Hello,

We make robot kits for schools and hobby clubs and sell them through about forty dealers. They keep asking for a forklift truck: a drivable chassis kit with motors, wheels, an open cab, a rear deck and a mast with forks. We expect to sell 500 a year.

Clubs run it indoors, on hard floors and carpet. Assembled with the mast upright, it may be 420 mm long over the forks, 270 mm wide and 200 mm high. It must turn round within a 700 mm circle, clear 15 mm door strips and reach 1 m/s. It will hit walls, and people will pick it up by the cab or deck.

It carries 0.2 kg on our small pallets. These are 45 mm deep, with two openings 18 mm wide and 8 mm high, 50 mm between centres. The forks should set level at any height from 60 to 120 mm, and the mast should lean back at least 15 degrees. Both are changed between runs, not while driving.

The electrical set is a separate item that the builder adds, but please design it too. It runs at 11.1 V and about 12 W in straight driving, for half an hour. It must fit without drilling the chassis.

Builders have hex keys, screwdrivers and a small spanner, but no press. Dealers post the kit, so without the electrical set it should weigh under 1.5 kg. Retail is 199 dollars, which leaves us 80 dollars for everything in the box, including any tooling written off in the first year.

We assemble and pack in house. Around us are moulders, foundries, machine shops, sheet metal and stamping firms, printing bureaus, platers, anodisers, board assemblers and the usual catalogue suppliers.

Regards,
Purchasing and product planning

The designer's answer:

## What the pallet and the walls ask

The payload is 0.2 kg, or 2 N, and the worst place for it is one fork tip. The kit comes to 1.28 kg, and the electrical set adds about 0.2 kg, so the loaded truck weighs about 1.7 kg. Someone lifting it by the roof or deck puts 17 N there. A collision loads the mast far more than a pallet does, so the mast should give way before it bends.

## Turning inside 700 mm on 12 W

| Drive | At the brief's limits | Verdict |
|---|---|---|
| Two driven rear wheels, two free front wheels | Turns about the front axle or a point behind it; with the mast upright, the fork tips sweep 635 mm at most | Chosen |
| Steered rear axle, 40° lock | Outer rear tyre sweeps about 760 mm | Too wide |
| Four driven wheels | 4 × 0.5 A × 11.1 V = 22 W at the motors' rated current | Too much power |

The motors sit at the rear, where they balance the load. With the mast fully forward, 2 N acts 177 mm ahead of the front axle, which is 0.35 N m. The motors and rear wheels alone, 0.29 kg at 168 mm, give 0.48 N m. The body outweighs the mast and adds more.

Each 12 V gear motor turns at 350 rpm. On a 79 mm tyre at 11.1 V that is about 1.3 m/s. A rear wheel carries about 3.6 N, so grip limits its torque to 3.6 N × 39.5 mm = 0.14 N m at a friction of 1. The motor is estimated at 0.1 N m running and 0.17 N m at the driver's current limit. Turning on the spot is therefore a short-time load.

Two motors end to end, with their tags, take 86 mm. An inside width of 116 mm leaves 30 mm between them for leads. With the wheels outside the plates, the truck is 240 mm wide.

## A frame that opens from below

| Frame | Result |
|---|---|
| Two side plates joined by folded brackets | Open underneath; the electrics drop out on a tray. Chosen |
| One folded tub | Its floor closes that way, and cab and deck must come off for the battery |
| Moulded chassis | A large mould spread over 500 kits |

The plates are 2 mm aluminium. Steel of equal stiffness would be 1.4 mm thick and weigh twice as much. On about 0.55 kg of sheet, that takes the kit to 1.8 kg.

One cross bracket serves seven places: four at the cab's floor, two under the roof and one at the cab's front. Brackets have one M4 screw a side and could swing alone. The floor brackets are therefore bolted back to back in pairs, and the deck ties its two supports together.

## Wheels we don't mould

A rim and tyre mould, at an estimated 27,000 dollars, costs 54 dollars a kit in the first year, out of 80. We buy model car wheels with a 12 mm hexagon, and turn brass hubs to suit.

The rear hubs sit on the motor shafts, with the tyre's middle 42 mm outside the plate. Taking 4 N of weight and 4 N sideways, the shaft sees 4 × 42 + 4 × 39.5 = 326 N mm, or about 30 MPa across its flat. The motor's own bush takes this load.

Each front wheel turns in two flanged ball bearings, 11.8 mm between centres. All rings are sliding fits, since the builder has no press. The hub screws onto the stub axle and clamps the inner rings on a spacer. The holder floats 0.2 mm between the flanges, so no clamping force passes through the balls.

## A mast set by hand that slips when hit high

Height and tilt change only between runs. A motor and lead screw would add mass, cost and a third driver for nothing the brief asks.

**Lift.** The carriage hangs on one M4 screw in each slotted rail. At 2 N m a nut clamps about 2,500 N, so two hold 2 × 2,500 × 0.2 = 1,000 N. The same screws set the forks level. With 125 mm between the rails' end holes and 15 mm wide brackets, travel is 95 mm.

**Tilt.** The worst payload moment is 2 N × 115 mm = 0.23 N m, with the mast forward and the carriage high. The mast's own weight adds about 0.03 N m. The pivots are friction hinges, estimated to slip at 0.9 N m, about half of what bends the foot bracket. Each lock nut presses a disc spring to 210 N. A plain nut at that load stretches its screw by less than 0.001 mm, so the first wear would free it. A heel below each rail's pivot meets the front plate at 15° forward. Without it the mast could tip 41° forward, and the fork tips would sweep about 770 mm, 70 mm too much. A wall pushes level forks back, away from this stop.

**Forks.** They are 12 mm wide in 18 mm openings and reach 50 mm past their crossbar. The whole load passes through one 14 mm wide angle. That piece is stainless steel, nearly three times as stiff as aluminium at the same thickness.

## Thirteen sheet shapes at 500 a year

Stamping would need tools for thirteen shapes. Laser cutting needs none, and one thickness lets the aluminium plates and brackets share sheets.

| Pieces | Material | Process and what it asks |
|---|---|---|
| Side plates, cab sides, roof, deck, rails, forks, fork bar | Aluminium 5052-H32, 2 mm | Laser cut, deburred, anodised; flat |
| Front plate, brackets, deck supports, tray | The same | Laser cut and folded; 2 mm inside radius, open corners |
| Fork angle | Stainless steel 304, 2 mm | Laser cut, one fold |
| Hubs | Brass C360 | Turned from 12 mm hexagon bar |
| Bearing spacers | Brass C360 | Turned |
| Bearing holders | Aluminium 6061-T6 | Turned; both seats in one chucking |
| Stub axles | Stainless steel 303 | Turned; slot milled |
| Driver board | FR4 | Two-layer board, assembled |

Motors, wheels, bearings, springs, screws, battery, switch and connectors are bought.

## Electrics on a tray

An 850 mAh three-cell pack gives 0.85 Ah ÷ (12 W ÷ 11.1 V) = 47 minutes. The tray hangs on four M4 screws through holes already in the side plates. Motor leads have keyed plugs and enough slack to let the tray down 90 mm. Heavier leads run from the pack to the board, and from there under a cable tie to the tail.

The switch and charging socket face rearwards. The side plates end 3 mm beyond the switch, so they meet a wall first. The driver limits each motor to 0.8 A. A limit of 1.36 A would give 0.29 N m, but the resettable fuse on the motor trips only from 1.3 A, so in a cold room a blocked motor could stay on and grow hot enough to burn. The lower limit leaves 0.29 × 0.8 ÷ 1.36 = 0.17 N m, still more than the tyres' grip, and (0.8 ÷ 1.36)² = 35% of the heat. At 0.8 A a blocked motor may never trip its fuse, which is there for a failed driver. The gears' strength, turning on carpet and the heat of a motor left blocked have to be tested before any kit ships.

## Building and servicing it

1. Fit motors, drive hubs and front axles to the side plates, with threadlocker on the small screws.
2. Join the sides with the floor brackets; add the nose, deck, cab and roof.
3. Hang the mast, set its springs, then fit the forks.
4. Fill the tray on the bench, lift it in from below and screw it in from the sides.
5. Fit the wheels last. Their screws have a dry nylon patch, because liquid threadlocker cracks ABS rims.

## Check against the brief

| Target | Verdict |
|---|---|
| 420 × 270 × 200 mm | Met: 369 × 240 × 174 mm, mast upright |
| 700 mm turning circle | Met: 635 mm at most with the mast upright. Fully forward, at its 15° stop, the fork tips are 177 mm ahead of the front axle and sweep 2 × √(345² + 31²) = 693 mm. Scrub on carpet to be tested |
| 15 mm clearance | Met under the body: 18.5 mm, at the side plates. Not shown for the wheels: from rest, the rear tyres climb a square 15 mm edge only with a friction of 31 ÷ 24.5 = 1.3, and we count on 1 at most. The buyer must tell us the strips' shape; square ones need larger wheels |
| 1 m/s | To be tested loaded; about 1.3 m/s from the motor's rating |
| 0.2 kg | To be tested; the hinge's friction is an estimate |
| Pallet fit | Met: 3 mm each side of a fork, 2 mm of fork in 8 mm of height, and 48 mm of fork ahead of the fork angle's tip |
| Forks level at 60 to 120 mm | Met: 47 to 141 mm at their top face |
| Lean back 15° | Met: 23.5°, about 22° with the carriage beside the cab's front bracket |
| 11.1 V, 12 W, half an hour | To be tested; 11.1 W for the motors, 47 minutes calculated |
| No drilling for the electrical set | Met: the tray uses four 4.5 mm holes already in the side plates |
| Hand tools, no press | Met only if the leads and motor fuses are soldered at the works, where the tray's nuts and standoffs are pressed in |
| Under 1.5 kg | Met: 1.28 kg |
| Walls and lifting | To be tested; with the forks at their lowest, a push passes almost through the pivots, and the hinge hardly slips: it takes 0.9 N m ÷ 6 mm = 150 N. The carriage's bracket can yield from about 4 × 7 mm³ × 193 MPa ÷ 54 mm = 100 N, so its back must be made thicker or ribbed first |
| 500 a year | Met: no piece needs its own mould or stamping tool |
| 80 dollars | Not costed; bought wheels and laser-cut sheet serve it, but prices for every piece, packing and tooling must be added up before release |

Weak spots:
- Level forks can't reach a pallet on the floor; the brief asks for 60 mm and up.
- The rear wheels overhang on the motors' bushes. The motor's maker must confirm the side load, or the hubs need bearings of their own.
- The mast's foot hangs on one M4 screw. A sideways knock high on the mast can turn it, so it needs a second screw or a locating tab.

design.py (build123d, millimetres) builds the pieces and their assembly, and ends with product, the parts list, where each made piece names the folder of its shop programs. Its other words: bodies: what moves as one, the first standing still; joins: how the copies of a body hold; joints: a tree, each at 0 in the pose drawn; holds_by: the pair that keeps a setting, or hand, or load; flexible: thin and springy; stops: copies that meet at the end of a range; rolls: how it runs on the floor; cables: drawn only; order: each copy with the way it comes from, and how far; show: about six seconds of the product at work; along: threaded on before the wire is fixed; in_place: wound, tied or threaded where it sits; carries: the load of its use; yearly: how many are made in a year; spec: the ratings, loads, sizes and flows of such a product; turn: leaves its place by turning; drives: what moves each axis; tools: tool points with their payload. Part 1 of 2:

FILE: design.py
"""Aluminium forklift truck kit: two driven rear wheels, two free front wheels, a mast that tilts on a sprung friction hinge, and forks that slide and swivel, clamped by screws.
x runs from the front axle to the rear, y to the right-hand side, z up from the floor."""
import math
from collections import namedtuple
from copy import deepcopy
from functools import cache

from build123d import *


# Sheet
T = 2
BEND_R = 2
HOLE = 4.5  # M4 clearance
HOLE_M3 = 3.4
CORNER_R = 1.5
BEND_OUT = BEND_R + T
WASHER_T = 0.8  # ISO 7089 M4

# Frame
WIDTH = 120
INSIDE = WIDTH - 2 * T
WHEELBASE = 168
TYRE_D = 79
AXLE_Z = TYRE_D / 2
SIDE_H = 42
SIDE_TOP = AXLE_Z + SIDE_H / 2
SIDE_FRONT = -43
SIDE_REAR = 221
NOSE_BULGE = 6
NOSE_CORNER_R = 10
NOSE_SCREW_X = -34
SPARE_X = 125
EAR = 11  # from a bracket's back to the holes in its ears
BRACKET_W = 20
BRACKET_PITCH = 35
ROW_Z = SIDE_TOP - EAR
FRONT_H = 40
FRONT_X = NOSE_SCREW_X - EAR
FRONT_EAR_R = 12
FRONT_FLANGE = 15  # folded back along the front plate's top and bottom
LAMP_D = 14
LAMP_Y = 36

# Cab
CAB_H = 75
CAB_TOP = SIDE_TOP + CAB_H
CAB_FRONT, CAB_REAR = -35, 95
CAB_PITCH = 35
CAB_MID = 48
CAB_POSTS = (CAB_MID - CAB_PITCH, CAB_MID + CAB_PITCH)
DASH_SCREW_X = CAB_FRONT + EAR
DASH_H = 21
PILLAR_TOP_X = 7
CAB_CORNER_R = 3
WINDOW_SILL, WINDOW_HEAD = 18.5, 50.5
WINDOW_FRONT, WINDOW_HEAD_FRONT, WINDOW_REAR = -16, 0, 65
WINDOW_R, WINDOW_HEAD_R = 1, 8
ROOF_L = 90
ROOF_X = 49

# Deck
DECK_Z = SIDE_TOP + 22
DECK_FRONT, DECK_REAR = 99, 216
DECK_POSTS = (116, 207)
DECK_PITCH = 40
SUPPORT_W = 18

# Mast and forks
MAST_TILT = 8
MAST_W = 56
STRAP_W = 15
STRAP_EAR = 17
STRAP_TIP = 9
PIVOT_X = FRONT_X - STRAP_EAR
PIVOT_HOLE = 4.3
DISC_D, DISC_BORE, DISC_T, DISC_FREE, DISC_FITTED = 8, 4.2, 0.4, 0.6, 0.45  # disc spring DIN 2093 A8, 210 N as fitted
RAIL_L = 125  # between the end holes
RAIL_W = 16
RAIL_TIP = 9  # beyond the end holes
SLOT_W = 4.3
SLOT_END = 7.5
TILT_STOP = 15  # forward from upright
HEEL = ((0, 0), (0, -8), (9, -13), (STRAP_EAR - 1, -13), (STRAP_EAR, -12), (STRAP_EAR, -8.5), (11, -8.5))  # rearward and up from the pivot, with the mast at that stop: flat on the front plate, just under the foot bracket
LIFT = 30  # the carriage's screws above the pivots
FORK_PITCH = 2
ANGLE_W = 14
ANGLE_DROP = 14
ANGLE_REACH = 13
ANGLE_TIP = 8
FORK_SPACING = 50
FORK_W = 12
FORK_L = 62
FORK_HEEL = 6
FORK_TIP_R = 3
FORK_HOLE_PITCH = 16
FORK_HOLES = 4

# Rim of the bought wheel: z along the axle, outward, from the middle of the tyre
FRONT_TRACK, REAR_TRACK = 190, 204
RIM_D = 53
RIM_HALF = 14.5
LIP, LIP_DRAFT = 1.5, 0.1
SEAT_D = 48
BARREL_D = 44.4
BEAD_W = 3.5
BEAD_RIB_D = 50
RIM_STEP_D = 48.6
RIM_STEP = 1.2
SPOKES = 10
SPOKE_ROOT, SPOKE_TIP = 2.4, 4.4
SPOKE_FACE = 15.5
SPOKE_KNEE_R, SPOKE_END_R = 22, 25.6
SPOKE_CAMBER = 1.3
SPOKE_BACK = 8
BOSS_D = 16.4
BOSS_FACE = 4
COLLAR_D, COLLAR_H = 11.6, 1.4
RECESS_D = 9
SCREW_SEAT = 1.5
SOCKET_FLOOR = -0.5
SOCKET_DEPTH = 5
HEX = 12  # the 12 mm hexagon of model car wheels
HEX_PLAY = 0.2
RIM_HOLE = 4.3
DRAFT, SPOKE_DRAFT, ROOT_R = 1, 0.6, 0.4
WHEEL_TURN = {"front left": 4, "front right": 20, "rear left": 25, "rear right": 25}

# Its tyre
TYRE_W = 36.4
LUG_H = 1.6
SIDE_LUG_H = 0.7
SHOULDER_R = 5
TYRE_WALL = 2
LUG_ROWS = 24
LUG_ROOT_R = 30.5
CENTRE_LUG = ((0, 0.7), (6.5, 0.7), (3, 6.8), (-1, 3.6))  # round the tyre, across it
LONG_LUG = ((-1.8, 4.8), (2.6, 8.3), (0.9, 16), (-4.2, 14.6))
SHORT_LUG = ((-1.8, 4.8), (2.6, 8.3), (1.3, 14.2), (-3.6, 11.8))
SIDE_LUG = ((-3.9, 13.2), (1, 15.6), (0.6, 19), (-4.4, 19))

# Gear motor 33GB-520: z along the shaft, from the gearbox face
MOTOR_D, MOTOR_L = 33, 39
GEARBOX_L = 17
MOTOR_OFFSET = 6.5
MOTOR_BOSS_D = 9
MOTOR_HOLES = ((-6, 10.5), (6, 10.5))
SHAFT_D, SHAFT_L = 5, 9
SHAFT_FLAT = 0.5
TAG_PITCH, TAG_L, TAG_T = 22, 4, 0.5
FUSE_D, FUSE_T, LEG_D, LEG_PITCH = 9.7, 3, 0.5, 5  # a resettable fuse on the motor's end cap
FUSE_DROP, POST_Y, POST_H = 9, 5.5, 5  # its disc below the tags, and its free leg

# Hubs and front axles
HUB_D = 11.8
HUB_HEX_L = 6
HUB_NOSE_D, HUB_NOSE_L = 6.5, 1
HUB_BORE, HUB_BORE_DEPTH = 5.03, 12
HUB_THREAD, HUB_TAP_DRILL, HUB_DRILL_DEPTH = 9, 3.3, 14
FREE_BORE_DEPTH, FREE_THREAD_DEPTH = 5, 15  # the free hub's pilot and thread for the axle, from its nose
SET_SCREW_Z, SET_SCREW_D, SET_SCREW_L, SET_TAP_DRILL = 5, 3, 4, 2.5
DRIVE_HUB_L, FREE_HUB_L = 40.5, 26.5
CHAMFER, HUB_LEAD, SEAT_LEAD = 0.4, 0.3, 0.2
HUB_END_D = 11.6
PILOT_PLAY = 0.4
HOLDER_D, HOLDER_L = 25, 7
SPIGOT_D, SPIGOT_L = 12, 7
HOLDER_PCD, HOLDER_TURN = 19, 135
BEARING_D, BEARING_W, BEARING_FLANGE_D, BEARING_FLANGE = 10, 4, 11.6, 0.8  # MF105ZZ
BEARING_SEAT_D = BEARING_D + 0.01  # H7: the outer rings slide in by hand
RACE_R, BALL_R = (BEARING_D + SHAFT_D) / 4, 0.7
END_FLOAT = 0.2  # of the holder between the bearings' flanges, so that the balls carry no clamping force
BEARING_STACK = HOLDER_L + SPIGOT_L + 2 * BEARING_FLANGE + END_FLOAT
SPACER_D, SPACER_BORE, SPACER_L = 6.7, 5.1, BEARING_STACK - 2 * BEARING_W  # between the inner rings
AXLE_D = SHAFT_D - 0.02  # f7: the inner rings slide on by hand and are clamped
AXLE_JOURNAL, AXLE_L = 20, 29
AXLE_THREAD_D, AXLE_PITCH, RELIEF_D, RELIEF_W = 4, 0.7, 3, 2
AXLE_HEAD_D, AXLE_HEAD_L, AXLE_SLOT_W, AXLE_SLOT_DEPTH = 6.5, 3, 1, 1.2

# Electrics, which the kit's builder adds, on a tray that comes out downward after four screws
TRAY_FRONT, TRAY_WAIST = 19, 126
TRAY_REAR = SIDE_REAR - 8  # the side plates' ends stand out past the switch and the charging socket, and meet a wall first
TRAY_NOSE_W, TRAY_W, TRAY_TAIL_W = 56, 68, 36
TRAY_Z, TRAY_R = 20.5, 3
TRAY_SCREWS, TRAY_TIP = (64, 210), 7  # the ears: clear of the pack, and where a key passes the tyres
STOP_W, STOP_H = 22, 15  # a tab bent up at each end of the pack
PANEL_W, PANEL_H, PANEL_UP = 56, 27, 16.5  # the tray's rear end, bent up for the switch and the charging socket
PANEL_GAP, PANEL_RELIEF, TRAY_GUSSET = 4, 2.5, 28  # a notch frees the panel from each rear ear's arm, and a gusset carries the arm past it
CLINCH_D = 5.4  # self-clinching nut M4
STANDOFF_D, STANDOFF_L = 4.2, 8  # self-clinching standoff M3
BOARD_L, BOARD_W, BOARD_T, BOARD_R = 62, 56, 1.6, 3
BOARD_X = 92
BOARD_HOLES = [(sx * (BOARD_L / 2 - 4), sy * (BOARD_W / 2 - 4)) for sx in (-1, 1) for sy in (-1, 1)]
BOARD_HOLE = 3.2
MOTOR_SOCKETS = ((26, -8), (26, 8))  # on the board
Header = namedtuple("Header", "x y turn poles")
POWER_SOCKET, PANEL_SOCKET = Header(-26, 14, 0, 2), Header(-24, -14, 180, 3)  # latches outward, a finger's width between them
XH_PITCH, XH_SIZE, XH_MATED = 2.5, (7.4, 5.8, 7), 9.8  # JST XH
PLUG_GRIP, SOCKET_WALL, PIN_OFFSET = 0.04, 0.8, 0.5
VH_PITCH, VH_PIN, VH_HOLE = 3.96, 1.14, 1.7  # JST VH
VH_BACK, VH_FRONT, VH_RAMP, VH_LATCH, VH_LATCH_W = 4.8, 2, 1.7, 1.3, 4  # across the row of pins, but the latch's width along it
VH_BASE, VH_RAMP_H, VH_PIN_H, VH_MATED = 3.2, 9.4, 10.9, 16.5
BATTERY = (30, 62, 20)
BATTERY_X = 41
BATTERY_LEAD_UP = 16
BAND_W, BAND_T, BAND_SLOT, PAD_T = 12, 1, 3, 2
TIE_X, TIE_W, TIE_SPAN = 149, 2.5, 6
SWITCH_Y, JACK_Y = -12, 16
SWITCH_BODY, SWITCH_CUT = (19, 12.7, 11), (19.3, 13)  # rocker switch KCD1
SWITCH_TAG_PITCH, SWITCH_H = 7, 17.1
JACK_D, JACK_HOLE, JACK_THREAD_L, JACK_TAG_PITCH, JACK_H = 8, 8.3, 8, 4, 17  # DC socket 5.5 x 2.1 with an M8 x 1 thread
MOTOR_WIRE, POWER_WIRE, WIRE_BEND = 1.5, 1.8, 6.5
LOOP_X, LOOP_Y = 139, 40  # the slack in the motors' leads lies in a loop under the deck

LOW = (Align.CENTER, Align.CENTER, Align.MIN)
HIGH = (Align.CENTER, Align.CENTER, Align.MAX)
SIDES = (-1, 1)


# ---------------------------------------------------------------- flat plates
def make_side_plate():
    """x along the truck from the front axle, y up from the axles."""
    half = SIDE_H / 2
    front, rear = SIDE_FRONT + NOSE_BULGE, SIDE_REAR - NOSE_BULGE
    with BuildPart() as plate:
        with BuildSketch() as outline:
            with BuildLine():
                Line((front, -half), (rear, -half))
                ThreePointArc((rear, -half), (SIDE_REAR, 0), (rear, half))
                Line((rear, half), (front, half))
                ThreePointArc((front, half), (SIDE_FRONT, 0), (front, -half))
            make_face()
            fillet(outline.vertices(), NOSE_CORNER_R)
        extrude(amount=T)
        with Locations([(x, ROW_Z - AXLE_Z) for x in (DASH_SCREW_X, *CAB_POSTS, *DECK_POSTS)], (NOSE_SCREW_X, 0), (SPARE_X, 0), [(x, TRAY_Z + EAR - AXLE_Z) for x in TRAY_SCREWS]):
            Hole(HOLE / 2)
        Hole((SPIGOT_D + PILOT_PLAY) / 2)
        with PolarLocations(HOLDER_PCD / 2, 2, HOLDER_TURN):
            Hole(HOLE_M3 / 2)
        with Locations((WHEELBASE, 0)):
            Hole((MOTOR_BOSS_D + PILOT_PLAY) / 2)
            with Locations(*MOTOR_HOLES):
                Hole(HOLE_M3 / 2)
    return plate.part


def make_cab_side():
    """x along the truck from the front axle, y up from the lower edge."""
    with BuildPart() as plate:
        with BuildSketch() as outline:
            Polygon((CAB_FRONT, 0), (CAB_REAR, 0), (CAB_REAR, CAB_H), (PILLAR_TOP_X, CAB_H), (CAB_FRONT, DASH_H), align=None)
            fillet(outline.vertices().group_by(Axis.Y)[-1], CAB_CORNER_R)
        extrude(amount=T)
        with BuildSketch() as window:
            Polygon((WINDOW_FRONT, WINDOW_SILL), (WINDOW_REAR, WINDOW_SILL), (WINDOW_REAR, WINDOW_HEAD), (WINDOW_HEAD_FRONT, WINDOW_HEAD), align=None)
            head, *others = window.vertices().sort_by_distance((WINDOW_HEAD_FRONT, WINDOW_HEAD))
            fillet(others, WINDOW_R)
            fillet(window.vertices().sort_by_distance(head)[0], WINDOW_HEAD_R)
        extrude(amount=T, mode=Mode.SUBTRACT)
        with Locations((CAB_MID, CAB_H / 2)):
            with GridLocations(CAB_PITCH, CAB_H - 2 * EAR, 3, 2):
                Hole(HOLE / 2)
        with Locations((CAB_POSTS[1], CAB_H / 2), (DASH_SCREW_X, EAR)):
            Hole(HOLE / 2)
    return plate.part


def make_roof():
    with BuildPart() as plate:
        with BuildSketch():
            RectangleRounded(ROOF_L, INSIDE, CORNER_R)
        extrude(amount=T)
        with Locations((CAB_MID - ROOF_X, 0)):
            with GridLocations(CAB_PITCH, BRACKET_PITCH, 3, 3):
                Hole(HOLE / 2)
    return plate.part


def make_deck():
    with BuildPart() as plate:
        with BuildSketch():
            RectangleRounded(DECK_REAR - DECK_FRONT, INSIDE, CORNER_R)
        extrude(amount=T)
        with Locations(((sum(DECK_POSTS) - DECK_FRONT - DECK_REAR) / 2, 0)):
            with GridLocations((DECK_POSTS[1] - DECK_POSTS[0]) / 2, DECK_PITCH, 3, 3):
                Hole(HOLE / 2)
    return plate.part


def make_mast_rail():
    """y along the rail from its pivot; the heel below the pivot ends the forward tilt."""
    with BuildPart() as rail:
        with BuildSketch():
            with Locations((0, RAIL_L / 2)):
                SlotOverall(RAIL_L + 2 * RAIL_TIP, RAIL_W, rotation=90)
                RectangleRounded(SLOT_W, RAIL_L - 2 * SLOT_END, CORNER_R, mode=Mode.SUBTRACT)
            Polygon(*HEEL, rotation=-TILT_STOP, align=None)
        extrude(amount=T)
        with Locations((0, 0), (0, RAIL_L)):
            Hole(PIVOT_HOLE / 2)
    return rail.part


def make_fork():
    """The blade points along -x from its screw."""
    with BuildPart() as fork:
        with BuildSketch() as blade:
            with Locations((FORK_HEEL - FORK_L / 2, 0)):
                Rectangle(FORK_L, FORK_W)
            fillet(blade.vertices().group_by(Axis.X)[0], FORK_TIP_R)
            fillet(blade.vertices().group_by(Axis.X)[-1], CORNER_R)
        extrude(amount=T)
        with Locations([(-k * FORK_HOLE_PITCH, 0) for k in range(FORK_HOLES)]):
            Hole(HOLE / 2)
    return fork.part


def make_fork_bar():
    with BuildPart() as bar:
        with BuildSketch():
            RectangleRounded(FORK_W, FORK_SPACING + FORK_W, CORNER_R)
        extrude(amount=T)
        with GridLocations(0, FORK_SPACING / 2, 1, 3):
            Hole(HOLE / 2)
    return bar.part


# ---------------------------------------------------------------- bent plates
# A strip bent to a U: span over the ears (along x), width (along y), back to ear holes, ear beyond its holes, radius of the ears' corners, y of the ear holes, hole size
Channel = namedtuple("Channel", "span width ear tip corner holes hole", defaults=((0,), HOLE))
CROSS_BRACKET = Channel(INSIDE, BRACKET_W, EAR, BRACKET_W / 2, BRACKET_W / 2)
DECK_SUPPORT = Channel(INSIDE, SUPPORT_W, DECK_Z - ROW_Z, SUPPORT_W / 2, SUPPORT_W / 2)
FRONT_EARS = Channel(INSIDE, FRONT_H - 2 * BEND_OUT, EAR, BRACKET_W / 2, FRONT_EAR_R)
FRONT_FLANGES = Channel(FRONT_H, INSIDE - 2 * BEND_OUT, FRONT_FLANGE, 0, CORNER_R, ())
MAST_BRACKET = Channel(MAST_W, STRAP_W, STRAP_EAR, STRAP_TIP, STRAP_W / 2, hole=PIVOT_HOLE)
TRAY_EARS = Channel(INSIDE, 2 * TRAY_TIP, EAR, TRAY_TIP, TRAY_R, hole=CLINCH_D)
PACK_STOPS = Channel(BATTERY[1] + 2 * (PAD_T + T), STOP_W, STOP_H, 0, TRAY_R, ())


def channel(c):
    """The back lies on z = 0 and the ears stand up."""
    height = c.ear + c.tip
    with BuildPart() as strip:
        with BuildSketch(Plane.XZ):
            with Locations((0, height)):
                RectangleRounded(c.span, 2 * height, BEND_OUT)
                RectangleRounded(c.span - 2 * T, 2 * (height - T), BEND_R, mode=Mode.SUBTRACT)
        extrude(amount=c.width / 2, both=True)
        with BuildSketch(Plane.YZ):
            if 2 * c.corner == c.width:
                SlotOverall(2 * height, c.width, rotation=90)
            else:
                RectangleRounded(c.width, 2 * height, c.corner)
            for y in c.holes:
                with Locations((y, c.ear)):
                    Circle(c.hole / 2, mode=Mode.SUBTRACT)
        extrude(amount=c.span, both=True, mode=Mode.INTERSECT)
    return strip.part


def make_cross_bracket():
    with BuildPart() as bracket:
        add(channel(CROSS_BRACKET))
        with GridLocations(BRACKET_PITCH, 0, 3, 1):
            Hole(HOLE / 2)
    return bracket.part


def make_deck_support():
    with BuildPart() as support:
        add(channel(DECK_SUPPORT))
        with GridLocations(DECK_PITCH, 0, 3, 1):
            Hole(HOLE / 2)
    return support.part


def make_front_plate():
    """A shallow box with open corners: two ears, and a flange along the top and the bottom."""
    ears, flanges = channel(FRONT_EARS), channel(FRONT_FLANGES)
    with BuildPart() as plate:
        add(ears)
        add(flanges, rotation=(0, 0, 90))
        Hole(HOLE / 2)
        with GridLocations(2 * LAMP_Y, 0, 2, 1):
            Hole(LAMP_D / 2)
    return plate.part


def make_mast_bracket():
    """The mast's foot, its top tie and the fork carriage."""
    with BuildPart() as bracket:
        add(channel(MAST_BRACKET))
        Hole(HOLE / 2)
    return bracket.part


def is_tray_tip(corner, reach, stop, rear):
    return any(math.isclose(a, b) for a, b in ((abs(corner.Y), reach), (abs(corner.Y), stop), (corner.X, rear)))


def tray_floor(reach, stop, rear):
    """The tray in plan, with its ears out to y = reach, the pack's stops to y = stop and its tail to x = rear."""
    def arm(x, width, start, tip, end):
        return [(x - width / 2, start), (x - width / 2, tip), (x + width / 2, tip), (x + width / 2, end)]

    nose, side, tail, panel = TRAY_NOSE_W / 2, TRAY_W / 2, TRAY_TAIL_W / 2, PANEL_W / 2
    arms, notch = TRAY_SCREWS[1] - TRAY_EARS.width / 2, TRAY_REAR - BEND_OUT - PANEL_RELIEF
    half = [(TRAY_FRONT, nose), *arm(BATTERY_X, STOP_W, nose, stop, nose), *arm(TRAY_SCREWS[0], TRAY_EARS.width, nose, reach, side), (TRAY_WAIST, side),
            (arms - TRAY_GUSSET, tail), *arm(TRAY_SCREWS[1], TRAY_EARS.width, tail + TRAY_GUSSET, reach, panel + PANEL_GAP), (notch, panel + PANEL_GAP), (notch, panel), (rear, panel)]
    with BuildSketch(mode=Mode.PRIVATE) as floor:
        Polygon(*[(x, -y) for x, y in half], *half[::-1], align=None)
        fillet([v for v in floor.vertices() if not is_tray_tip(v, reach, stop, rear)], CORNER_R)
        with Locations([(BOARD_X + x, y) for x, y in BOARD_HOLES]):
            Circle(STANDOFF_D / 2, mode=Mode.SUBTRACT)
        with Locations((BATTERY_X, 0)):
            with GridLocations(BATTERY[0] + BAND_SLOT, 0, 2, 1):
                SlotCenterToCenter(BAND_W + 1, BAND_SLOT, rotation=90, mode=Mode.SUBTRACT)
        with Locations((TIE_X, 0)):
            with GridLocations(0, TIE_SPAN + BAND_SLOT, 1, 2):
                SlotCenterToCenter(TIE_W + 1, BAND_SLOT, mode=Mode.SUBTRACT)
    return floor.sketch


def tray_panel():
    """The bent-up end with the cut-outs for the switch and the charging socket."""
    with BuildPart(mode=Mode.PRIVATE) as panel:
        with BuildSketch(Plane.XZ):
            with Locations((TRAY_REAR - PANEL_H, PANEL_H)):
                RectangleRounded(2 * PANEL_H, 2 * PANEL_H, BEND_OUT)
                RectangleRounded(2 * (PANEL_H - T), 2 * (PANEL_H - T), BEND_R, mode=Mode.SUBTRACT)
        extrude(amount=PANEL_W / 2, both=True)
        with BuildSketch(Plane.YZ.offset(TRAY_REAR)):
            RectangleRounded(PANEL_W, 2 * PANEL_H, TRAY_R)
            with Locations((SWITCH_Y, PANEL_UP)):
                Rectangle(*SWITCH_CUT, mode=Mode.SUBTRACT)
            with Locations((JACK_Y, PANEL_UP)):
                Circle(JACK_HOLE / 2, mode=Mode.SUBTRACT)
        extrude(amount=-BEND_OUT, mode=Mode.INTERSECT)
    return panel.part


def make_tray():
    ears, stops, panel = channel(TRAY_EARS), channel(PACK_STOPS), tray_panel()
    floor = tray_floor(INSIDE / 2 - BEND_OUT, PACK_STOPS.span / 2 - BEND_OUT, TRAY_REAR - BEND_OUT)
    with BuildPart() as tray:
        with Locations([(x, 0) for x in TRAY_SCREWS]):
            add(ears, rotation=(0, 0, 90))
        Box(2 * SIDE_REAR, INSIDE - 2 * BEND_OUT, T, align=LOW, mode=Mode.SUBTRACT)
        extrude(floor, amount=T)
        with Locations((BATTERY_X, 0)):
            add(stops, rotation=(0, 0, 90))
        add(panel)
    return tray.part


def make_fork_angle():
    """The foot lies on z = 0 and points along -x; the upright's back is x = 0."""
    reach, height = ANGLE_REACH + ANGLE_TIP, ANGLE_DROP + ANGLE_TIP
    with BuildPart() as angle:
        with BuildSketch(Plane.XZ):
            with Locations((-reach, height)):
                RectangleRounded(2 * reach, 2 * height, BEND_OUT)
                RectangleRounded(2 * (reach - T), 2 * (height - T), BEND_R, mode=Mode.SUBTRACT)
        extrude(amount=ANGLE_W / 2, both=True)
        with BuildSketch(Plane.YZ):
            SlotOverall(2 * height, ANGLE_W, rotation=90)
            with Locations((0, ANGLE_DROP)):
                Circle(HOLE / 2, mode=Mode.SUBTRACT)
        extrude(amount=-reach, mode=Mode.INTERSECT)
        with BuildSketch():
            SlotOverall(2 * reach, ANGLE_W)
            with Locations((-ANGLE_REACH, 0)):
                Circle(HOLE / 2, mode=Mode.SUBTRACT)
        extrude(amount=height, mode=Mode.INTERSECT)
    return angle.part


# ---------------------------------------------------------------- wheels
SLOPE = math.tan(math.radians(DRAFT))
OPPOSITE = Plane.XZ.rotated((0, 0, 180))  # a radial plane clear of what is drawn along +x
BOSS_END = SOCKET_FLOOR - SOCKET_DEPTH
SPOKE_BACK_LINE = ((BOSS_D / 2, SOCKET_FLOOR), (BARREL_D / 2, SPOKE_BACK))


def around(shape, count, start):
    """A polar pattern about z."""
    return [Rot(0, 0, start + k * 360 / count) * deepcopy(shape) for k in range(count)]


def spoke():
    """A drafted blade along +x, dished towards the hub."""
    root, buried, under_lip = BOSS_D / 2 - 1, SEAT_D / 2 - 0.5, RIM_HALF - RIM_STEP - 0.1
    with BuildPart(mode=Mode.PRIVATE) as blade:
        with BuildSketch(Plane.XY.offset(SOCKET_FLOOR - 1)):
            Polygon((root - 1, -SPOKE_ROOT / 2), (RIM_D / 2, -SPOKE_TIP / 2), (RIM_D / 2, SPOKE_TIP / 2), (root - 1, SPOKE_ROOT / 2), align=None)
        extrude(amount=SPOKE_FACE - SOCKET_FLOOR + 2, taper=SPOKE_DRAFT)
        with BuildSketch(OPPOSITE):
            with BuildLine():
                Polyline((root, BOSS_FACE - 0.8), (root, SOCKET_FLOOR), *SPOKE_BACK_LINE, (buried, SPOKE_BACK), (buried, under_lip), (SPOKE_END_R, under_lip), (SPOKE_END_R, SPOKE_FACE), (SPOKE_KNEE_R, SPOKE_FACE))
                SagittaArc((SPOKE_KNEE_R, SPOKE_FACE), (root, BOSS_FACE - 0.8), -SPOKE_CAMBER)
            make_face()
        revolve(axis=Axis.Z, mode=Mode.INTERSECT)
    return blade.part


@cache
def make_rim():
    lip, seat, barrel, boss = RIM_D / 2, SEAT_D / 2, BARREL_D / 2, BOSS_D / 2
    flange, rib = RIM_HALF - LIP, RIM_HALF - LIP - BEAD_W
    blade = spoke()
    with BuildPart() as rim:
        # barrel with its lips and bead ribs
        with BuildSketch(Plane.XZ) as section:
            half = [(lip, RIM_HALF), (lip, flange + LIP_DRAFT), (seat, flange), (seat, rib), (BEAD_RIB_D / 2, rib - LIP_DRAFT), (BEAD_RIB_D / 2, rib - LIP + LIP_DRAFT), (seat, rib - LIP)]
            Polygon((barrel, SPOKE_BACK), (barrel + (RIM_HALF + SPOKE_BACK) * SLOPE / 2, -RIM_HALF), *[(r, -z) for r, z in half], *half[::-1],
                    (RIM_STEP_D / 2, RIM_HALF), (RIM_STEP_D / 2 - RIM_STEP / 2, RIM_HALF - RIM_STEP), (barrel + (RIM_HALF - RIM_STEP - SPOKE_BACK) * SLOPE, RIM_HALF - RIM_STEP), align=None)
            fillet([v for v in section.vertices() if math.isclose(v.X, seat)], ROOT_R)
        revolve(axis=Axis.Z)
        # hub with the screw's recess
        with BuildSketch(Plane.XZ) as hub:
            top = BOSS_FACE + COLLAR_H
            Polygon((RIM_HOLE / 2, BOSS_END), (boss - SOCKET_DEPTH * SLOPE, BOSS_END), (boss, SOCKET_FLOOR), (boss - 0.6, BOSS_FACE), (COLLAR_D / 2, BOSS_FACE), (COLLAR_D / 2 - 0.2, top),
                    (RECESS_D / 2 + 0.1, top), (RECESS_D / 2, SCREW_SEAT), (RIM_HOLE / 2, SCREW_SEAT), align=None)
            fillet([v for v in hub.vertices() if RIM_HOLE / 2 + 0.1 < v.X < COLLAR_D / 2 + 0.1], ROOT_R)
        revolve(axis=Axis.Z)
        with BuildSketch(Plane.XY.offset(SOCKET_FLOOR)):
            RegularPolygon((HEX + HEX_PLAY) / 2, 6, major_radius=False)
        extrude(amount=-SOCKET_DEPTH, taper=-DRAFT, mode=Mode.SUBTRACT)
        add(around(blade, SPOKES, 180 / SPOKES))
    return rim.part


def tyre_section(radius, half, shoulder, inner, bulge):
    """A crowned section across the tyre, from the radius inner outward."""
    edge = math.sqrt(radius ** 2 - half ** 2)
    with BuildSketch(mode=Mode.PRIVATE) as section:
        with BuildLine():
            ThreePointArc((edge, -half), (radius, 0), (edge, half))
            Polyline((edge, half), (inner, half), (inner, -half), (edge, -half))
        make_face()
        fillet(section.vertices().group_by(Axis.X)[-1], shoulder)
        if bulge:
            fillet(section.vertices().group_by(Axis.X)[0], bulge)
    return section.sketch


CARCASS_R, CARCASS_HALF = TYRE_D / 2 - LUG_H, TYRE_W / 2 - SIDE_LUG_H
BEAD_R = RIM_D / 2 + 0.1


def tyre_room():
    """The air inside the tyre and the opening between its beads."""
    radius, half = CARCASS_R - TYRE_WALL, CARCASS_HALF - TYRE_WALL
    edge, toe, bead = math.sqrt(radius ** 2 - half ** 2), SEAT_D / 2 + TYRE_WALL, RIM_HALF - LIP - BEAD_W
    with BuildPart(mode=Mode.PRIVATE) as room:
        with BuildSketch(Plane.XZ) as section:
            with BuildLine():
                ThreePointArc((edge, -half), (radius, 0), (edge, half))
                Polyline((edge, half), (toe, bead), (0, bead), (0, -bead), (toe, -bead), (edge, -half))
            make_face()
            fillet(section.vertices().group_by(Axis.X)[-1], TYRE_WALL)
        revolve(axis=Axis.Z)
    return room.part


def lug(outline, side):
    with BuildPart(mode=Mode.PRIVATE) as block:
        with BuildSketch(Plane.YZ.offset(LUG_ROOT_R)):
            Polygon(*[(u, side * z) for u, z in outline][::side], align=None)
        extrude(amount=TYRE_D / 2 - LUG_ROOT_R + 1)
        with BuildSketch(OPPOSITE):
            add(tyre_section(TYRE_D / 2, TYRE_W / 2, SHOULDER_R, BEAD_R, 0))
        revolve(axis=Axis.Z, mode=Mode.INTERSECT)
    return block.part


@cache
def tyre_body():
    """The tyre before it is hollowed: carcass, beads and a chevron tread whose halves are staggered."""
    pitch = 360 / LUG_ROWS
    blocks = []
    for side in SIDES:
        rows = ((CENTRE_LUG, 0, LUG_ROWS), (LONG_LUG, 0, LUG_ROWS // 2), (SHORT_LUG, pitch, LUG_ROWS // 2), (SIDE_LUG, pitch, LUG_ROWS // 2))
        for outline, start, count in rows:
            blocks += around(lug(outline, side), count, start + side * pitch / 4)
    with BuildPart(mode=Mode.PRIVATE) as tyre:
        with BuildSketch(Plane.XZ):
            add(tyre_section(CARCASS_R, CARCASS_HALF, SHOULDER_R - LUG_H / 2, BEAD_R, 3))
            with Locations((SEAT_D / 2, 0)):
                Rectangle(BEAD_R + 1 - SEAT_D / 2, 2 * (RIM_HALF - LIP), align=(Align.MIN, Align.CENTER))
        revolve(axis=Axis.Z)
        add(blocks)
    return tyre.part


@cache
def make_tyre():
    body, room = tyre_body(), tyre_room()
    with BuildPart() as tyre:
        add(body)
        add(room, mode=Mode.SUBTRACT)
    return tyre.part


def drill_point(d):
    return d / 2 / math.tan(math.radians(59))


def hub(length, bore_depth):
    """Brass coupling: z from its nose to the end of the hexagon."""
    neck = length - HUB_HEX_L
    corner = HEX / math.sqrt(3)
    with BuildPart() as coupling:
        with BuildSketch(Plane.XZ):
            Polygon((0, 0), (HUB_NOSE_D / 2, 0), (HUB_NOSE_D / 2, HUB_NOSE_L), (HUB_D / 2 - CHAMFER, HUB_NOSE_L), (HUB_D / 2, HUB_NOSE_L + CHAMFER), (HUB_D / 2, neck),
                    (corner + 0.1, neck), (corner + 0.1, length - corner - 0.1 + HUB_END_D / 2), (HUB_END_D / 2, length), (0, length), align=None)
        revolve(axis=Axis.Z)
        with BuildSketch():
            RegularPolygon(HEX / 2, 6, major_radius=False)
        extrude(amount=length, mode=Mode.INTERSECT)
        with BuildSketch(Plane.XZ):
            bore, tap = HUB_BORE / 2, HUB_TAP_DRILL / 2
            Polygon((0, 0), (bore + HUB_LEAD, 0), (bore, HUB_LEAD), (bore, bore_depth), (0, bore_depth + drill_point(HUB_BORE)), align=None)
            Polygon((0, length), (0, length - HUB_DRILL_DEPTH - drill_point(HUB_TAP_DRILL)), (tap, length - HUB_DRILL_DEPTH), (tap, length - HUB_THREAD), (2, length - HUB_THREAD), (2, length - HUB_LEAD), (2 + HUB_LEAD, length), align=None)
        revolve(axis=Axis.Z, mode=Mode.SUBTRACT)
    return coupling.part


def make_drive_hub():
    """The set screw comes in along -x."""
    body = hub(DRIVE_HUB_L, HUB_BORE_DEPTH)
    with BuildPart() as coupling:
        add(body)
        with BuildSketch(Plane.YZ):
            with Locations((0, SET_SCREW_Z)):
                Circle(SET_SCREW_D / 2)
        extrude(amount=HUB_D, mode=Mode.SUBTRACT)
    return coupling.part


def make_free_hub():
    """It is the stub axle's nut: its nose clamps the inner rings and their spacer against the axle's head."""
    body = hub(FREE_HUB_L, FREE_BORE_DEPTH)
    with BuildPart() as coupling:
        add(body)
        Cylinder(AXLE_THREAD_D / 2, FREE_THREAD_DEPTH, align=LOW, mode=Mode.SUBTRACT)
    return coupling.part


def make_bearing_holder():
    """z outward from the side plate; the spigot reaches through the plate and sets the two bearings apart."""
    with BuildPart() as holder:
        Cylinder(HOLDER_D / 2, HOLDER_L, align=LOW)
        chamfer(holder.edges().filter_by(GeomType.CIRCLE), CHAMFER)
        Cylinder(SPIGOT_D / 2, SPIGOT_L, align=HIGH)
        Hole(BEARING_SEAT_D / 2)
        chamfer([e for e in holder.edges().filter_by(GeomType.CIRCLE) if e.radius < SPIGOT_D / 2 + 0.1 and not math.isclose(e.arc_center.Z, 0, abs_tol=0.01)], SEAT_LEAD)
        with PolarLocations(HOLDER_PCD / 2, 2):
            Hole(3 / 2)
    return holder.part


def make_bearing_spacer():
    with BuildPart() as spacer:
        Cylinder(SPACER_D / 2, SPACER_L, align=LOW)
        Hole(SPACER_BORE / 2)
    return spacer.part


def make_stub_axle():
    """A shoulder screw with a slotted head that bears on the inner ring only; z outward from under the head."""
    with BuildPart() as axle:
        Cylinder(AXLE_HEAD_D / 2, AXLE_HEAD_L, align=HIGH)
        Cylinder(AXLE_D / 2, AXLE_JOURNAL, align=LOW)
        chamfer(axle.edges().group_by(Axis.Z)[-1], SEAT_LEAD)
        Cylinder(RELIEF_D / 2, AXLE_L, align=LOW)
        with Locations((0, 0, AXLE_JOURNAL + RELIEF_W)):
            Cylinder(AXLE_THREAD_D / 2, AXLE_L - AXLE_JOURNAL - RELIEF_W, align=LOW)
        ends = axle.edges().filter_by(GeomType.CIRCLE).sort_by(Axis.Z)
        chamfer([ends[0], ends[-1]], CHAMFER)
        with Locations((0, 0, -AXLE_HEAD_L)):
            Box(AXLE_HEAD_D + 1, AXLE_SLOT_W, AXLE_SLOT_DEPTH, align=LOW, mode=Mode.SUBTRACT)
    return axle.part


def make_driver_board():
    with BuildPart() as board:
        with BuildSketch():
            RectangleRounded(BOARD_L, BOARD_W, BOARD_R)
        extrude(amount=BOARD_T)
        with Locations(*BOARD_HOLES):
            Hole(BOARD_HOLE / 2)
        for header in (POWER_SOCKET, PANEL_SOCKET):
            with Locations((header.x, header.y)):
                with GridLocations(VH_PITCH, 0, header.poles, 1):
                    Hole(VH_HOLE / 2)
    return board.part


# ---------------------------------------------------------------- bought parts
def make_gear_motor():
    with BuildPart() as motor:
        with Locations((0, MOTOR_OFFSET)):
            Cylinder(MOTOR_D / 2, GEARBOX_L, align=HIGH)
            Cylinder(MOTOR_D / 2 - 0.3, MOTOR_L, align=HIGH)
        fillet(motor.edges().group_by(Axis.Z)[0], 1)
        with Locations((0, MOTOR_OFFSET, -MOTOR_L)):
            Cylinder(5, 2, align=HIGH)
            with GridLocations(TAG_PITCH, 0, 2, 1):
                Box(TAG_T, 3, TAG_L, align=HIGH)
        Cylinder(MOTOR_BOSS_D / 2, T, align=LOW)
        with Locations((0, 0, T)):
            Hole(SHAFT_D / 2 + 0.02, 10)
        with Locations(*MOTOR_HOLES):
            Hole(3 / 2, 5)
    return motor.part


def make_motor_fuse():
    """The disc lies under z = 0; one leg lies along the motor's tag, and the other is bent out for the lead."""
    with BuildPart() as fuse:
        Cylinder(FUSE_D / 2, FUSE_T, align=HIGH)
        for side, length in ((-1, FUSE_DROP + 1), (1, POST_Y)):
            with Locations((side * LEG_PITCH / 2, 0, -FUSE_T / 2)):
                Cylinder(LEG_D / 2, length, rotation=(-90, 0, 0), align=LOW)
        with Locations((LEG_PITCH / 2, POST_Y, -POST_H)):
            Box(LEG_D + 0.1, LEG_D, POST_H - FUSE_T / 2 + LEG_D, align=LOW)
    return fuse.part


def make_motor_shaft():
    """The flat faces +x."""
    with BuildPart() as shaft:
        with Locations((0, 0, T + SHAFT_L)):
            Cylinder(SHAFT_D / 2, SHAFT_L + 9.9, align=HIGH)
        chamfer(shaft.edges().group_by(Axis.Z)[-1], CHAMFER)
        with Locations((SHAFT_D / 2 - SHAFT_FLAT, 0, T + 1)):
            Box(SHAFT_D, SHAFT_D, SHAFT_L, align=(Align.MIN, Align.CENTER, Align.MIN), mode=Mode.SUBTRACT)
    return shaft.part


def make_bearing_outer_ring():
    """The flange stands on z = 0."""
    with BuildPart() as ring:
        Cylinder(BEARING_FLANGE_D / 2, BEARING_FLANGE, align=LOW)
        Cylinder(BEARING_D / 2, BEARING_W - BEARING_FLANGE, align=HIGH)
        Hole(RACE_R + 0.15)
        with Locations((0, 0, BEARING_FLANGE - BEARING_W / 2)):
            Torus(RACE_R, BALL_R + 0.02, mode=Mode.SUBTRACT)
    return ring.part


def make_bearing_inner_ring():
    """With its row of balls as one ring."""
    with BuildPart() as ring:
        with Locations((0, 0, BEARING_FLANGE - BEARING_W / 2)):
            Cylinder(RACE_R - 0.15, BEARING_W)
            Torus(RACE_R, BALL_R)
        Hole(SHAFT_D / 2)
    return ring.part


def shank(d, length):
    with BuildPart(mode=Mode.PRIVATE) as rod:
        Cylinder(d / 2, length, align=HIGH)
        chamfer(rod.edges().group_by(Axis.Z)[0], 0.12 * d)
    return rod.part


def make_cap_screw(length):
    """ISO 4762 M4."""
    with BuildPart() as screw:
        Cylinder(3.5, 4, align=LOW)
        fillet(screw.edges().group_by(Axis.Z)[-1], 0.4)
        add(shank(4, length))
        with BuildSketch(Plane.XY.offset(4)):
            RegularPolygon(1.5, 6, major_radius=False)
        extrude(amount=-2.2, mode=Mode.SUBTRACT)
    return screw.part


def domed_head(d, rim, height, top):
    with BuildPart(mode=Mode.PRIVATE) as head:
        with BuildSketch(Plane.XZ):
            with BuildLine():
                Polyline((top / 2, height), (0, height), (0, 0), (d / 2, 0), (d / 2, rim))
                SagittaArc((d / 2, rim), (top / 2, height), -0.04 * d)
            make_face()
        revolve(axis=Axis.Z)
    return head.part


def make_pan_screw(d, length):
    """ISO 7045 M3 or M4."""
    across, height = {3: (5.6, 2.4), 4: (8, 3.1)}[d]
    with BuildPart() as screw:
        add([domed_head(across, 0.4 * height, height, 0.58 * across), shank(d, length)])
        for turn in (0, 90):
            with BuildSketch(Plane.XZ.rotated((0, 0, turn))):
                Polygon((-0.2 * d, 0.3 * height), (0.2 * d, 0.3 * height), (0.55 * d, height), (-0.55 * d, height), align=None)
            extrude(amount=0.12 * d, both=True, mode=Mode.SUBTRACT)
    return screw.part


def make_button_screw():
    """ISO 7380 M3 x 6."""
    with BuildPart() as screw:
        add([domed_head(5.7, 0.3, 1.65, 2.6), shank(3, 6)])
        with BuildSketch(Plane.XY.offset(1.65)):
            RegularPolygon(1, 6, major_radius=False)
        extrude(amount=-1, mode=Mode.SUBTRACT)
    return screw.part


def make_set_screw():
    """ISO 4026 M3 x 4."""
    with BuildPart() as screw:
        add(shank(SET_SCREW_D, SET_SCREW_L))
        with BuildSketch():
            RegularPolygon(0.75, 6, major_radius=False)
        extrude(amount=-1.5, mode=Mode.SUBTRACT)
    return screw.part


def make_nut(d=4, across=7, height=3.2):
    """ISO 4032 M4, unless other sizes are given."""
    corner = across / math.sqrt(3) + 0.05
    with BuildPart() as nut:
        Cylinder(corner, height, align=LOW)
        chamfer(nut.edges().filter_by(GeomType.CIRCLE), corner - across / 2 - 0.05)
        with BuildSketch():
            RegularPolygon(across / 2, 6, major_radius=False)
        extrude(amount=height, mode=Mode.INTERSECT)
        Hole(d / 2)
    return nut.part


def make_jack_nut():
    """ISO 4035 M8 x 1."""
    return make_nut(JACK_D, 13, 4)


def make_lock_nut():
    """ISO 10511 M4."""
    with BuildPart() as nut:
        add(make_nut())
        Cylinder(3.3, 5, align=LOW)
        fillet(nut.edges().group_by(Axis.Z)[-1], 0.6)
        Hole(2)
    return nut.part


def make_washer():
    """ISO 7089 M4."""
    with BuildPart() as washer:
        Cylinder(4.5, WASHER_T, align=LOW)
        Hole(4.3 / 2)
    return washer.part


def make_disc_spring():
    """At its free height, standing on its outer edge; the lock nut presses it down to its fitted height."""
    with BuildPart() as spring:
        with BuildSketch(Plane.XZ):
            Polygon((DISC_D / 2, 0), (DISC_D / 2, DISC_T), (DISC_BORE / 2, DISC_FREE), (DISC_BORE / 2, DISC_FREE - DISC_T), align=None)
        revolve(axis=Axis.Z)
    return spring.part


def make_clinch_nut():
    with BuildPart() as nut:
        Cylinder(7.9 / 2, 2, align=LOW)
        Cylinder(CLINCH_D / 2, 0.9, align=HIGH)
        Hole(2)
    return nut.part


def make_standoff():
    with BuildPart() as post:
        Cylinder(STANDOFF_D / 2, STANDOFF_L, align=LOW)
        Hole(3 / 2)
    return post.part


def make_battery():
    with BuildPart() as pack:
        Box(*BATTERY, align=LOW)
        fillet(pack.edges().filter_by(Axis.Y), 2)
    return pack.part


def make_battery_pad():
    """A strip that lines the floor and runs up both stops, past their edges."""
    with BuildPart() as pad:
        Box(BATTERY[0], BATTERY[1] + 2 * PAD_T, STOP_H - T + 1, align=LOW)
        fillet(pad.edges().filter_by(Axis.X).group_by(Axis.Z)[0], BEND_R)
        with Locations((0, 0, PAD_T)):
            Box(*BATTERY, align=LOW, mode=Mode.SUBTRACT)
    return pad.part


def loop(span, height, width):
    """A band through two slots and under the tray, in the xz plane; z = 0 is the tray's top."""
    stack = height + T
    with BuildPart() as band:
        with BuildSketch(Plane.XZ):
            with Locations((0, stack / 2 - T)):
                RectangleRounded(span + 2 * BAND_T, stack + 2 * BAND_T, BAND_T)
                Rectangle(span, stack, mode=Mode.SUBTRACT)
        extrude(amount=width / 2, both=True)
    return band.part


def make_battery_band():
    return loop(BATTERY[0], BATTERY[2] + PAD_T, BAND_W)


def make_cable_tie():
    return loop(TIE_SPAN, POWER_WIRE, TIE_W)


def make_rocker_switch():
    with BuildPart() as switch:
        Box(21, 15, 2, align=LOW)
        Box(*SWITCH_BODY, align=HIGH)
        with GridLocations(SWITCH_TAG_PITCH, 0, 2, 1):
            Box(0.8, 4.8, SWITCH_H, align=HIGH)
        with BuildSketch(Plane.XZ):
            Polygon((-8.3, 2), (8.3, 2), (8.3, 5), (0, 3.2), (-8.3, 3), align=None)
        extrude(amount=5, both=True)
        with BuildSketch(Plane.XZ):  # the catches that snap behind the panel
            for s in SIDES:
                Polygon(*[(s * x, z) for x, z in ((9, -T), (9, -8), (9.5, -8), (10.1, -T))][::s], align=None)
        extrude(amount=2, both=True)
    return switch.part


def make_charging_socket():
    """The flange stands on z = 0; the centre pin's tag is at +y."""
    with BuildPart() as jack:
        Cylinder(5, 2, align=LOW)
        Cylinder(JACK_D / 2, JACK_THREAD_L, align=HIGH)
        Cylinder(6.5 / 2, 13, align=HIGH)
        with GridLocations(0, JACK_TAG_PITCH, 1, 2):
            Box(2.5, 0.5, JACK_H, align=HIGH)
        with Locations((0, 0, 2)):
            Hole(5.7 / 2, 11)
        Cylinder(1, 10, align=HIGH)
    return jack.part


def make_vh_socket(poles):
    """Bare pins on a base, with the wall for the latch at +y."""
    with BuildPart() as socket:
        with Locations((0, (VH_FRONT - VH_BACK) / 2)):
            Box(poles * VH_PITCH, VH_FRONT + VH_BACK, VH_BASE, align=LOW)
        with Locations((0, VH_FRONT + VH_RAMP / 2)):
            Box((poles - 0.5) * VH_PITCH, VH_RAMP, VH_RAMP_H, align=LOW)
        with GridLocations(VH_PITCH, 0, poles, 1):
            Box(VH_PIN, VH_PIN, VH_PIN_H, align=LOW)
    return socket.part


def make_vh_plug(poles):
    """The housing stands over the pins; its latch is a rocking lever, drawn without its hook."""
    lever = VH_FRONT + VH_RAMP + 0.2
    with BuildPart() as plug:
        with Locations((0, (VH_FRONT - VH_BACK) / 2, VH_BASE)):
            Box(poles * VH_PITCH, VH_FRONT + VH_BACK, VH_MATED - VH_BASE, align=LOW)
        with Locations((0, VH_FRONT, VH_RAMP_H + 1)):
            Box(VH_LATCH_W, lever - VH_FRONT, VH_LATCH, align=(Align.CENTER, Align.MIN, Align.MIN))
        with Locations((0, lever, 2 * VH_BASE)):
            Box(VH_LATCH_W, VH_LATCH, VH_MATED - 2 * VH_BASE, align=(Align.CENTER, Align.MIN, Align.MIN))
        with GridLocations(VH_PITCH, 0, poles, 1):
            Box(VH_PIN - PLUG_GRIP, VH_PIN - PLUG_GRIP, VH_PIN_H + 1, align=LOW, mode=Mode.SUBTRACT)
    return plug.part


def make_socket(size):
    """A two-pole header with a key slot in one wall."""
    with BuildPart() as socket:
        Box(*size, align=LOW)
        with Locations((0, 0, 2)):
            Box(size[0] - 2 * SOCKET_WALL, size[1] - 2 * SOCKET_WALL, size[2], align=LOW, mode=Mode.SUBTRACT)
        with Locations((0, size[1] / 2, 2)):
            Box(1.6, 2, size[2], align=LOW, mode=Mode.SUBTRACT)
    return socket.part


def make_plug(size, mated):
    with BuildPart() as plug:
        with Locations((0, 0, 2)):
            Box(size[0] - 2 * SOCKET_WALL + PLUG_GRIP, size[1] - 2 * SOCKET_WALL, mated - 2, align=LOW)
        with Locations((0, size[1] / 2 - 1, 2)):
            Box(1.4, 2, size[2] - 2, align=LOW)
    return plug.part


# ---------------------------------------------------------------- places
X, Y, Z = Vector(1, 0, 0), Vector(0, 1, 0), Vector(0, 0, 1)


def at(origin, z_dir=Z, x_dir=X):
    return Plane(origin=origin, x_dir=x_dir, z_dir=z_dir).location


def upright(y, z):
    """For a flat plate that stands along the truck with its middle at y."""
    return at((0, y + T / 2, z), -Y)


MAST = Pos(PIVOT_X, 0, AXLE_Z) * Rot(0, MAST_TILT, 0)
CARRIAGE = MAST * Pos(0, 0, LIFT) * Rot(0, FORK_PITCH, 0)
FORK_ANGLE = CARRIAGE * Pos(-STRAP_EAR, 0, -ANGLE_DROP)
FORK_BAR = FORK_ANGLE * Pos(-ANGLE_REACH, 0, T)
RAIL_Y = MAST_W / 2 - 1.5 * T
TRAY_TOP = TRAY_Z + T
BOARD = Pos(BOARD_X, 0, TRAY_Z + STANDOFF_L)
SWITCH, JACK = (at((TRAY_REAR, y, TRAY_Z + PANEL_UP), X, Y) for y in (SWITCH_Y, JACK_Y))
SOCKETS = [BOARD * Pos(x, y, BOARD_T) * Rot(0, 0, 90) for x, y in MOTOR_SOCKETS]
POWER, PANEL = (BOARD * Pos(h.x, h.y, BOARD_T) * Rot(0, 0, h.turn) for h in (POWER_SOCKET, PANEL_SOCKET))
MOTORS = [at((WHEELBASE, s * INSIDE / 2, AXLE_Z), s * Y, -s * X) for s in SIDES]
FUSES = [m * Pos((TAG_T + LEG_D + LEG_PITCH - TAG_PITCH) / 2, MOTOR_OFFSET - FUSE_DROP, -MOTOR_L) for m in MOTORS]
HOLDERS = [at((0, s * WIDTH / 2, AXLE_Z), s * Y) * Rot(0, 0, -s * HOLDER_TURN) for s in SIDES]
BEARINGS = [h * p for h in HOLDERS for p in (Pos(0, 0, HOLDER_L + END_FLOAT), Pos(0, 0, -SPIGOT_L) * Rot(180, 0, 0))]
WHEELS = [at((x, s * track / 2, AXLE_Z), s * Y, -s * X) * Rot(0, 0, turn)
          for (x, track, s), turn in zip([(x, track, s) for x, track in ((0, FRONT_TRACK), (WHEELBASE, REAR_TRACK)) for s in SIDES], WHEEL_TURN.values())]
HUBS = [w * Pos(0, 0, SOCKET_FLOOR - length) for w, length in zip(WHEELS, (FREE_HUB_L, FREE_HUB_L, DRIVE_HUB_L, DRIVE_HUB_L))]
SET_SCREWS = [h * at((SHAFT_D / 2 - SHAFT_FLAT + SET_SCREW_L, 0, SET_SCREW_Z), X, Y) for h in HUBS[2:]]

# Every M4 screw with a nut clamps two plates: where in the assembly, which screw, the seat of its head, which nut, and the washer and spring under that
FLUSH, SHORT, MEDIUM, LONG, PAN = "Cap screw M4x6", "Cap screw M4x8", "Cap screw M4x10", "Cap screw M4x12", "Pan screw M4x8"
PLAIN, LOCK, CLINCH = "Nut", "Lock nut", "Clinch nut"
Bolt = namedtuple("Bolt", "group screw place nut washer spring", defaults=(PLAIN, 0, 0))


def from_both_sides(group, screw, x, z, width=WIDTH, frame=Location(), **more):
    return [Bolt(group, screw, frame * at((x, s * width / 2, z), s * Y), **more) for s in SIDES]


def from_above(group, screw, xs, pitch, z):
    return [Bolt(group, screw, Pos(x, k * pitch, z)) for x in xs for k in (-1, 0, 1)]

BOLTS = [
    Bolt("mast foot", MEDIUM, at((FRONT_X - T, 0, AXLE_Z), -X, Y)),
    *from_both_sides("front plate", SHORT, NOSE_SCREW_X, AXLE_Z),
    *[b for x in TRAY_SCREWS for b in from_both_sides("tray", FLUSH, x, TRAY_Z + EAR, nut=CLINCH)],
    *[b for x in CAB_POSTS for b in from_both_sides("frame", SHORT, x, ROW_Z)],
    *[b for x in DECK_POSTS for b in from_both_sides("supports", SHORT, x, ROW_Z)],
    *from_above("cab floor", MEDIUM, CAB_POSTS, BRACKET_PITCH, SIDE_TOP + T),
    *[b for x in CAB_POSTS for b in from_both_sides("cab sides", PAN, x, SIDE_TOP + EAR)],
    *from_both_sides("dash", SHORT, DASH_SCREW_X, SIDE_TOP + EAR),
    *[b for x in CAB_POSTS for b in from_both_sides("roof brackets", PAN, x, CAB_TOP - EAR)],
    *from_above("roof", PAN, CAB_POSTS, BRACKET_PITCH, CAB_TOP + T),
    *from_above("deck", MEDIUM, DECK_POSTS, DECK_PITCH, DECK_Z + T),
    *from_both_sides("pivot", LONG, PIVOT_X, AXLE_Z, MAST_W, nut=LOCK, washer=WASHER_T, spring=DISC_FITTED),
    *from_both_sides("mast top", LONG, 0, RAIL_L, MAST_W, MAST),
    *from_both_sides("clamp", MEDIUM, 0, 0, MAST_W, CARRIAGE, washer=WASHER_T),
    Bolt("fork angle", MEDIUM, FORK_ANGLE * at((-T, 0, ANGLE_DROP), -X, Y)),
    Bolt("fork bar", LONG, FORK_BAR * Pos(0, 0, T)),
    *[Bolt("forks", SHORT, FORK_BAR * Pos(0, s * FORK_SPACING / 2, 2 * T)) for s in SIDES],
]
NUT = Pos(0, 0, -2 * T) * Rot(180, 0, 0)

if __name__ == "__main__":
    side_plate, cab_side, cross_bracket, deck_support = make_side_plate(), make_cab_side(), make_cross_bracket(), make_deck_support()
    mast_bracket, mast_rail, fork, rim, tyre = make_mast_bracket(), make_mast_rail(), make_fork(), make_rim(), make_tyre()
    free_hub, drive_hub, holder, spacer, stub_axle = make_free_hub(), make_drive_hub(), make_bearing_holder(), make_bearing_spacer(), make_stub_axle()
    motor, motor_shaft, outer_ring, inner_ring = make_gear_motor(), make_motor_shaft(), make_bearing_outer_ring(), make_bearing_inner_ring()
    short, medium, long, pan, nut, lock_nut = make_cap_screw(8), make_cap_screw(10), make_cap_screw(12), make_pan_screw(4, 8), make_nut(), make_lock_nut()
    board_screw, button_screw, set_screw, standoff = make_pan_screw(3, 6), make_button_screw(), make_set_screw(), make_standoff()
    flush, washer, disc_spring, clinch_nut = make_cap_screw(6), make_washer(), make_disc_spring(), make_clinch_nut()
    motor_socket, motor_plug, motor_fuse = make_socket(XH_SIZE), make_plug(XH_SIZE, XH_MATED), make_motor_fuse()
    assembly = Compound(children=[
        *[upright(s * (WIDTH - T) / 2, AXLE_Z) * side_plate for s in SIDES],  # Side plate
        at((FRONT_X, 0, AXLE_Z), X, Y) * make_front_plate(),  # Front plate-1
        *[at((x, 0, SIDE_TOP), -Z, Y) * cross_bracket for x in CAB_POSTS],  # Cross bracket
        *[at((x, 0, SIDE_TOP), Z, Y) * cross_bracket for x in CAB_POSTS],  # Cross bracket
        *[at((x, 0, CAB_TOP), -Z, Y) * cross_bracket for x in CAB_POSTS],  # Cross bracket
        at((CAB_FRONT, 0, SIDE_TOP + EAR), X, Y) * cross_bracket,  # Cross bracket-7
        *[upright(s * (WIDTH - T) / 2, SIDE_TOP) * cab_side for s in SIDES],  # Cab side
        Location((ROOF_X, 0, CAB_TOP)) * make_roof(),  # Roof-1
        *[at((x, 0, DECK_Z), -Z, Y) * deck_support for x in DECK_POSTS],  # Deck support
        Location(((DECK_FRONT + DECK_REAR) / 2, 0, DECK_Z)) * make_deck(),  # Deck-1
        at((FRONT_X, 0, AXLE_Z), -X, Y) * mast_bracket,  # Mast bracket-1
        MAST * at((STRAP_EAR, 0, RAIL_L), -X, Y) * mast_bracket,  # Mast bracket-2
        CARRIAGE * at((-STRAP_EAR, 0, 0), X, Y) * mast_bracket,  # Mast bracket-3
        *[MAST * upright(s * RAIL_Y, 0) * mast_rail for s in SIDES],  # Mast rail
        FORK_ANGLE * make_fork_angle(),  # Fork angle-1
        FORK_BAR * make_fork_bar(),  # Fork bar-1
        *[FORK_BAR * Pos(0, s * FORK_SPACING / 2, T) * fork for s in SIDES],  # Fork
        *[w * rim for w in WHEELS],  # Rim
        *[w * tyre for w in WHEELS],  # Tyre
        *[h * free_hub for h in HUBS[:2]],  # Free hub
        *[h * drive_hub for h in HUBS[2:]],  # Drive hub
        *[p * set_screw for p in SET_SCREWS],  # Set screw
        *[w * Pos(0, 0, SCREW_SEAT) * pan for w in WHEELS],  # Wheel screw
        *[h * holder for h in HOLDERS],  # Bearing holder
        *[p * outer_ring for p in BEARINGS],  # Bearing outer ring
        *[p * inner_ring for p in BEARINGS],  # Bearing inner ring
        *[h * Pos(0, 0, BEARING_W - BEARING_STACK) * spacer for h in HUBS[:2]],  # Bearing spacer
        *[h * Pos(0, 0, -BEARING_STACK) * stub_axle for h in HUBS[:2]],  # Stub axle
        *[m * motor for m in MOTORS],  # Gear motor
        *[p * motor_fuse for p in FUSES],  # Motor fuse
        *[w * Pos(0, 0, (INSIDE - REAR_TRACK) / 2) * motor_shaft for w in WHEELS[2:]],  # Motor shaft
        *[m * Pos(x, y, T) * button_screw for m in MOTORS for x, y in MOTOR_HOLES],  # Button screw
        *[h * Pos(s * HOLDER_PCD / 2, 0, -T) * Rot(180, 0, 0) * button_screw for h in HOLDERS for s in SIDES],  # Button screw
        Location((0, 0, TRAY_Z)) * make_tray(),  # Tray-1
        BOARD * make_driver_board(),  # Driver board-1
        *[BOARD * Pos(x, y, -STANDOFF_L) * standoff for x, y in BOARD_HOLES],  # Standoff
        *[BOARD * Pos(x, y, BOARD_T) * board_screw for x, y in BOARD_HOLES],  # Board screw
        *[p * motor_socket for p in SOCKETS],  # Motor socket
        *[p * motor_plug for p in SOCKETS],  # Motor plug
        POWER * make_vh_socket(POWER_SOCKET.poles),  # Power socket-1
        POWER * make_vh_plug(POWER_SOCKET.poles),  # Power plug-1
        PANEL * make_vh_socket(PANEL_SOCKET.poles),  # Panel socket-1
        PANEL * make_vh_plug(PANEL_SOCKET.poles),  # Panel plug-1
        Location((BATTERY_X, 0, TRAY_TOP)) * make_battery_pad(),  # Battery pad-1
        Location((BATTERY_X, 0, TRAY_TOP + PAD_T)) * make_battery(),  # Battery-1
        Location((BATTERY_X, 0, TRAY_TOP)) * make_battery_band(),  # Battery band-1
        at((TIE_X, 0, TRAY_TOP), Z, Y) * make_cable_tie(),  # Cable tie-1
        SWITCH * make_rocker_switch(),  # Main switch-1
        JACK * make_charging_socket(),  # Charging socket-1
        JACK * Pos(0, 0, -T) * Rot(180, 0, 0) * make_jack_nut(),  # Jack nut-1
        *[b.place * flush for b in BOLTS if b.screw == FLUSH],  # Cap screw M4x6
        *[b.place * short for b in BOLTS if b.screw == SHORT],  # Cap screw M4x8
        *[b.place * medium for b in BOLTS if b.screw == MEDIUM],  # Cap screw M4x10
        *[b.place * long for b in BOLTS if b.screw == LONG],  # Cap screw M4x12
        *[b.place * pan for b in BOLTS if b.screw == PAN],  # Pan screw M4x8
        *[b.place * NUT * washer for b in BOLTS if b.washer],  # Washer
        *[b.place * NUT * Pos(0, 0, b.washer) * disc_spring for b in BOLTS if b.spring],  # Disc spring
        *[b.place * NUT * Pos(0, 0, b.washer) * nut for b in BOLTS if b.nut == PLAIN],  # Nut
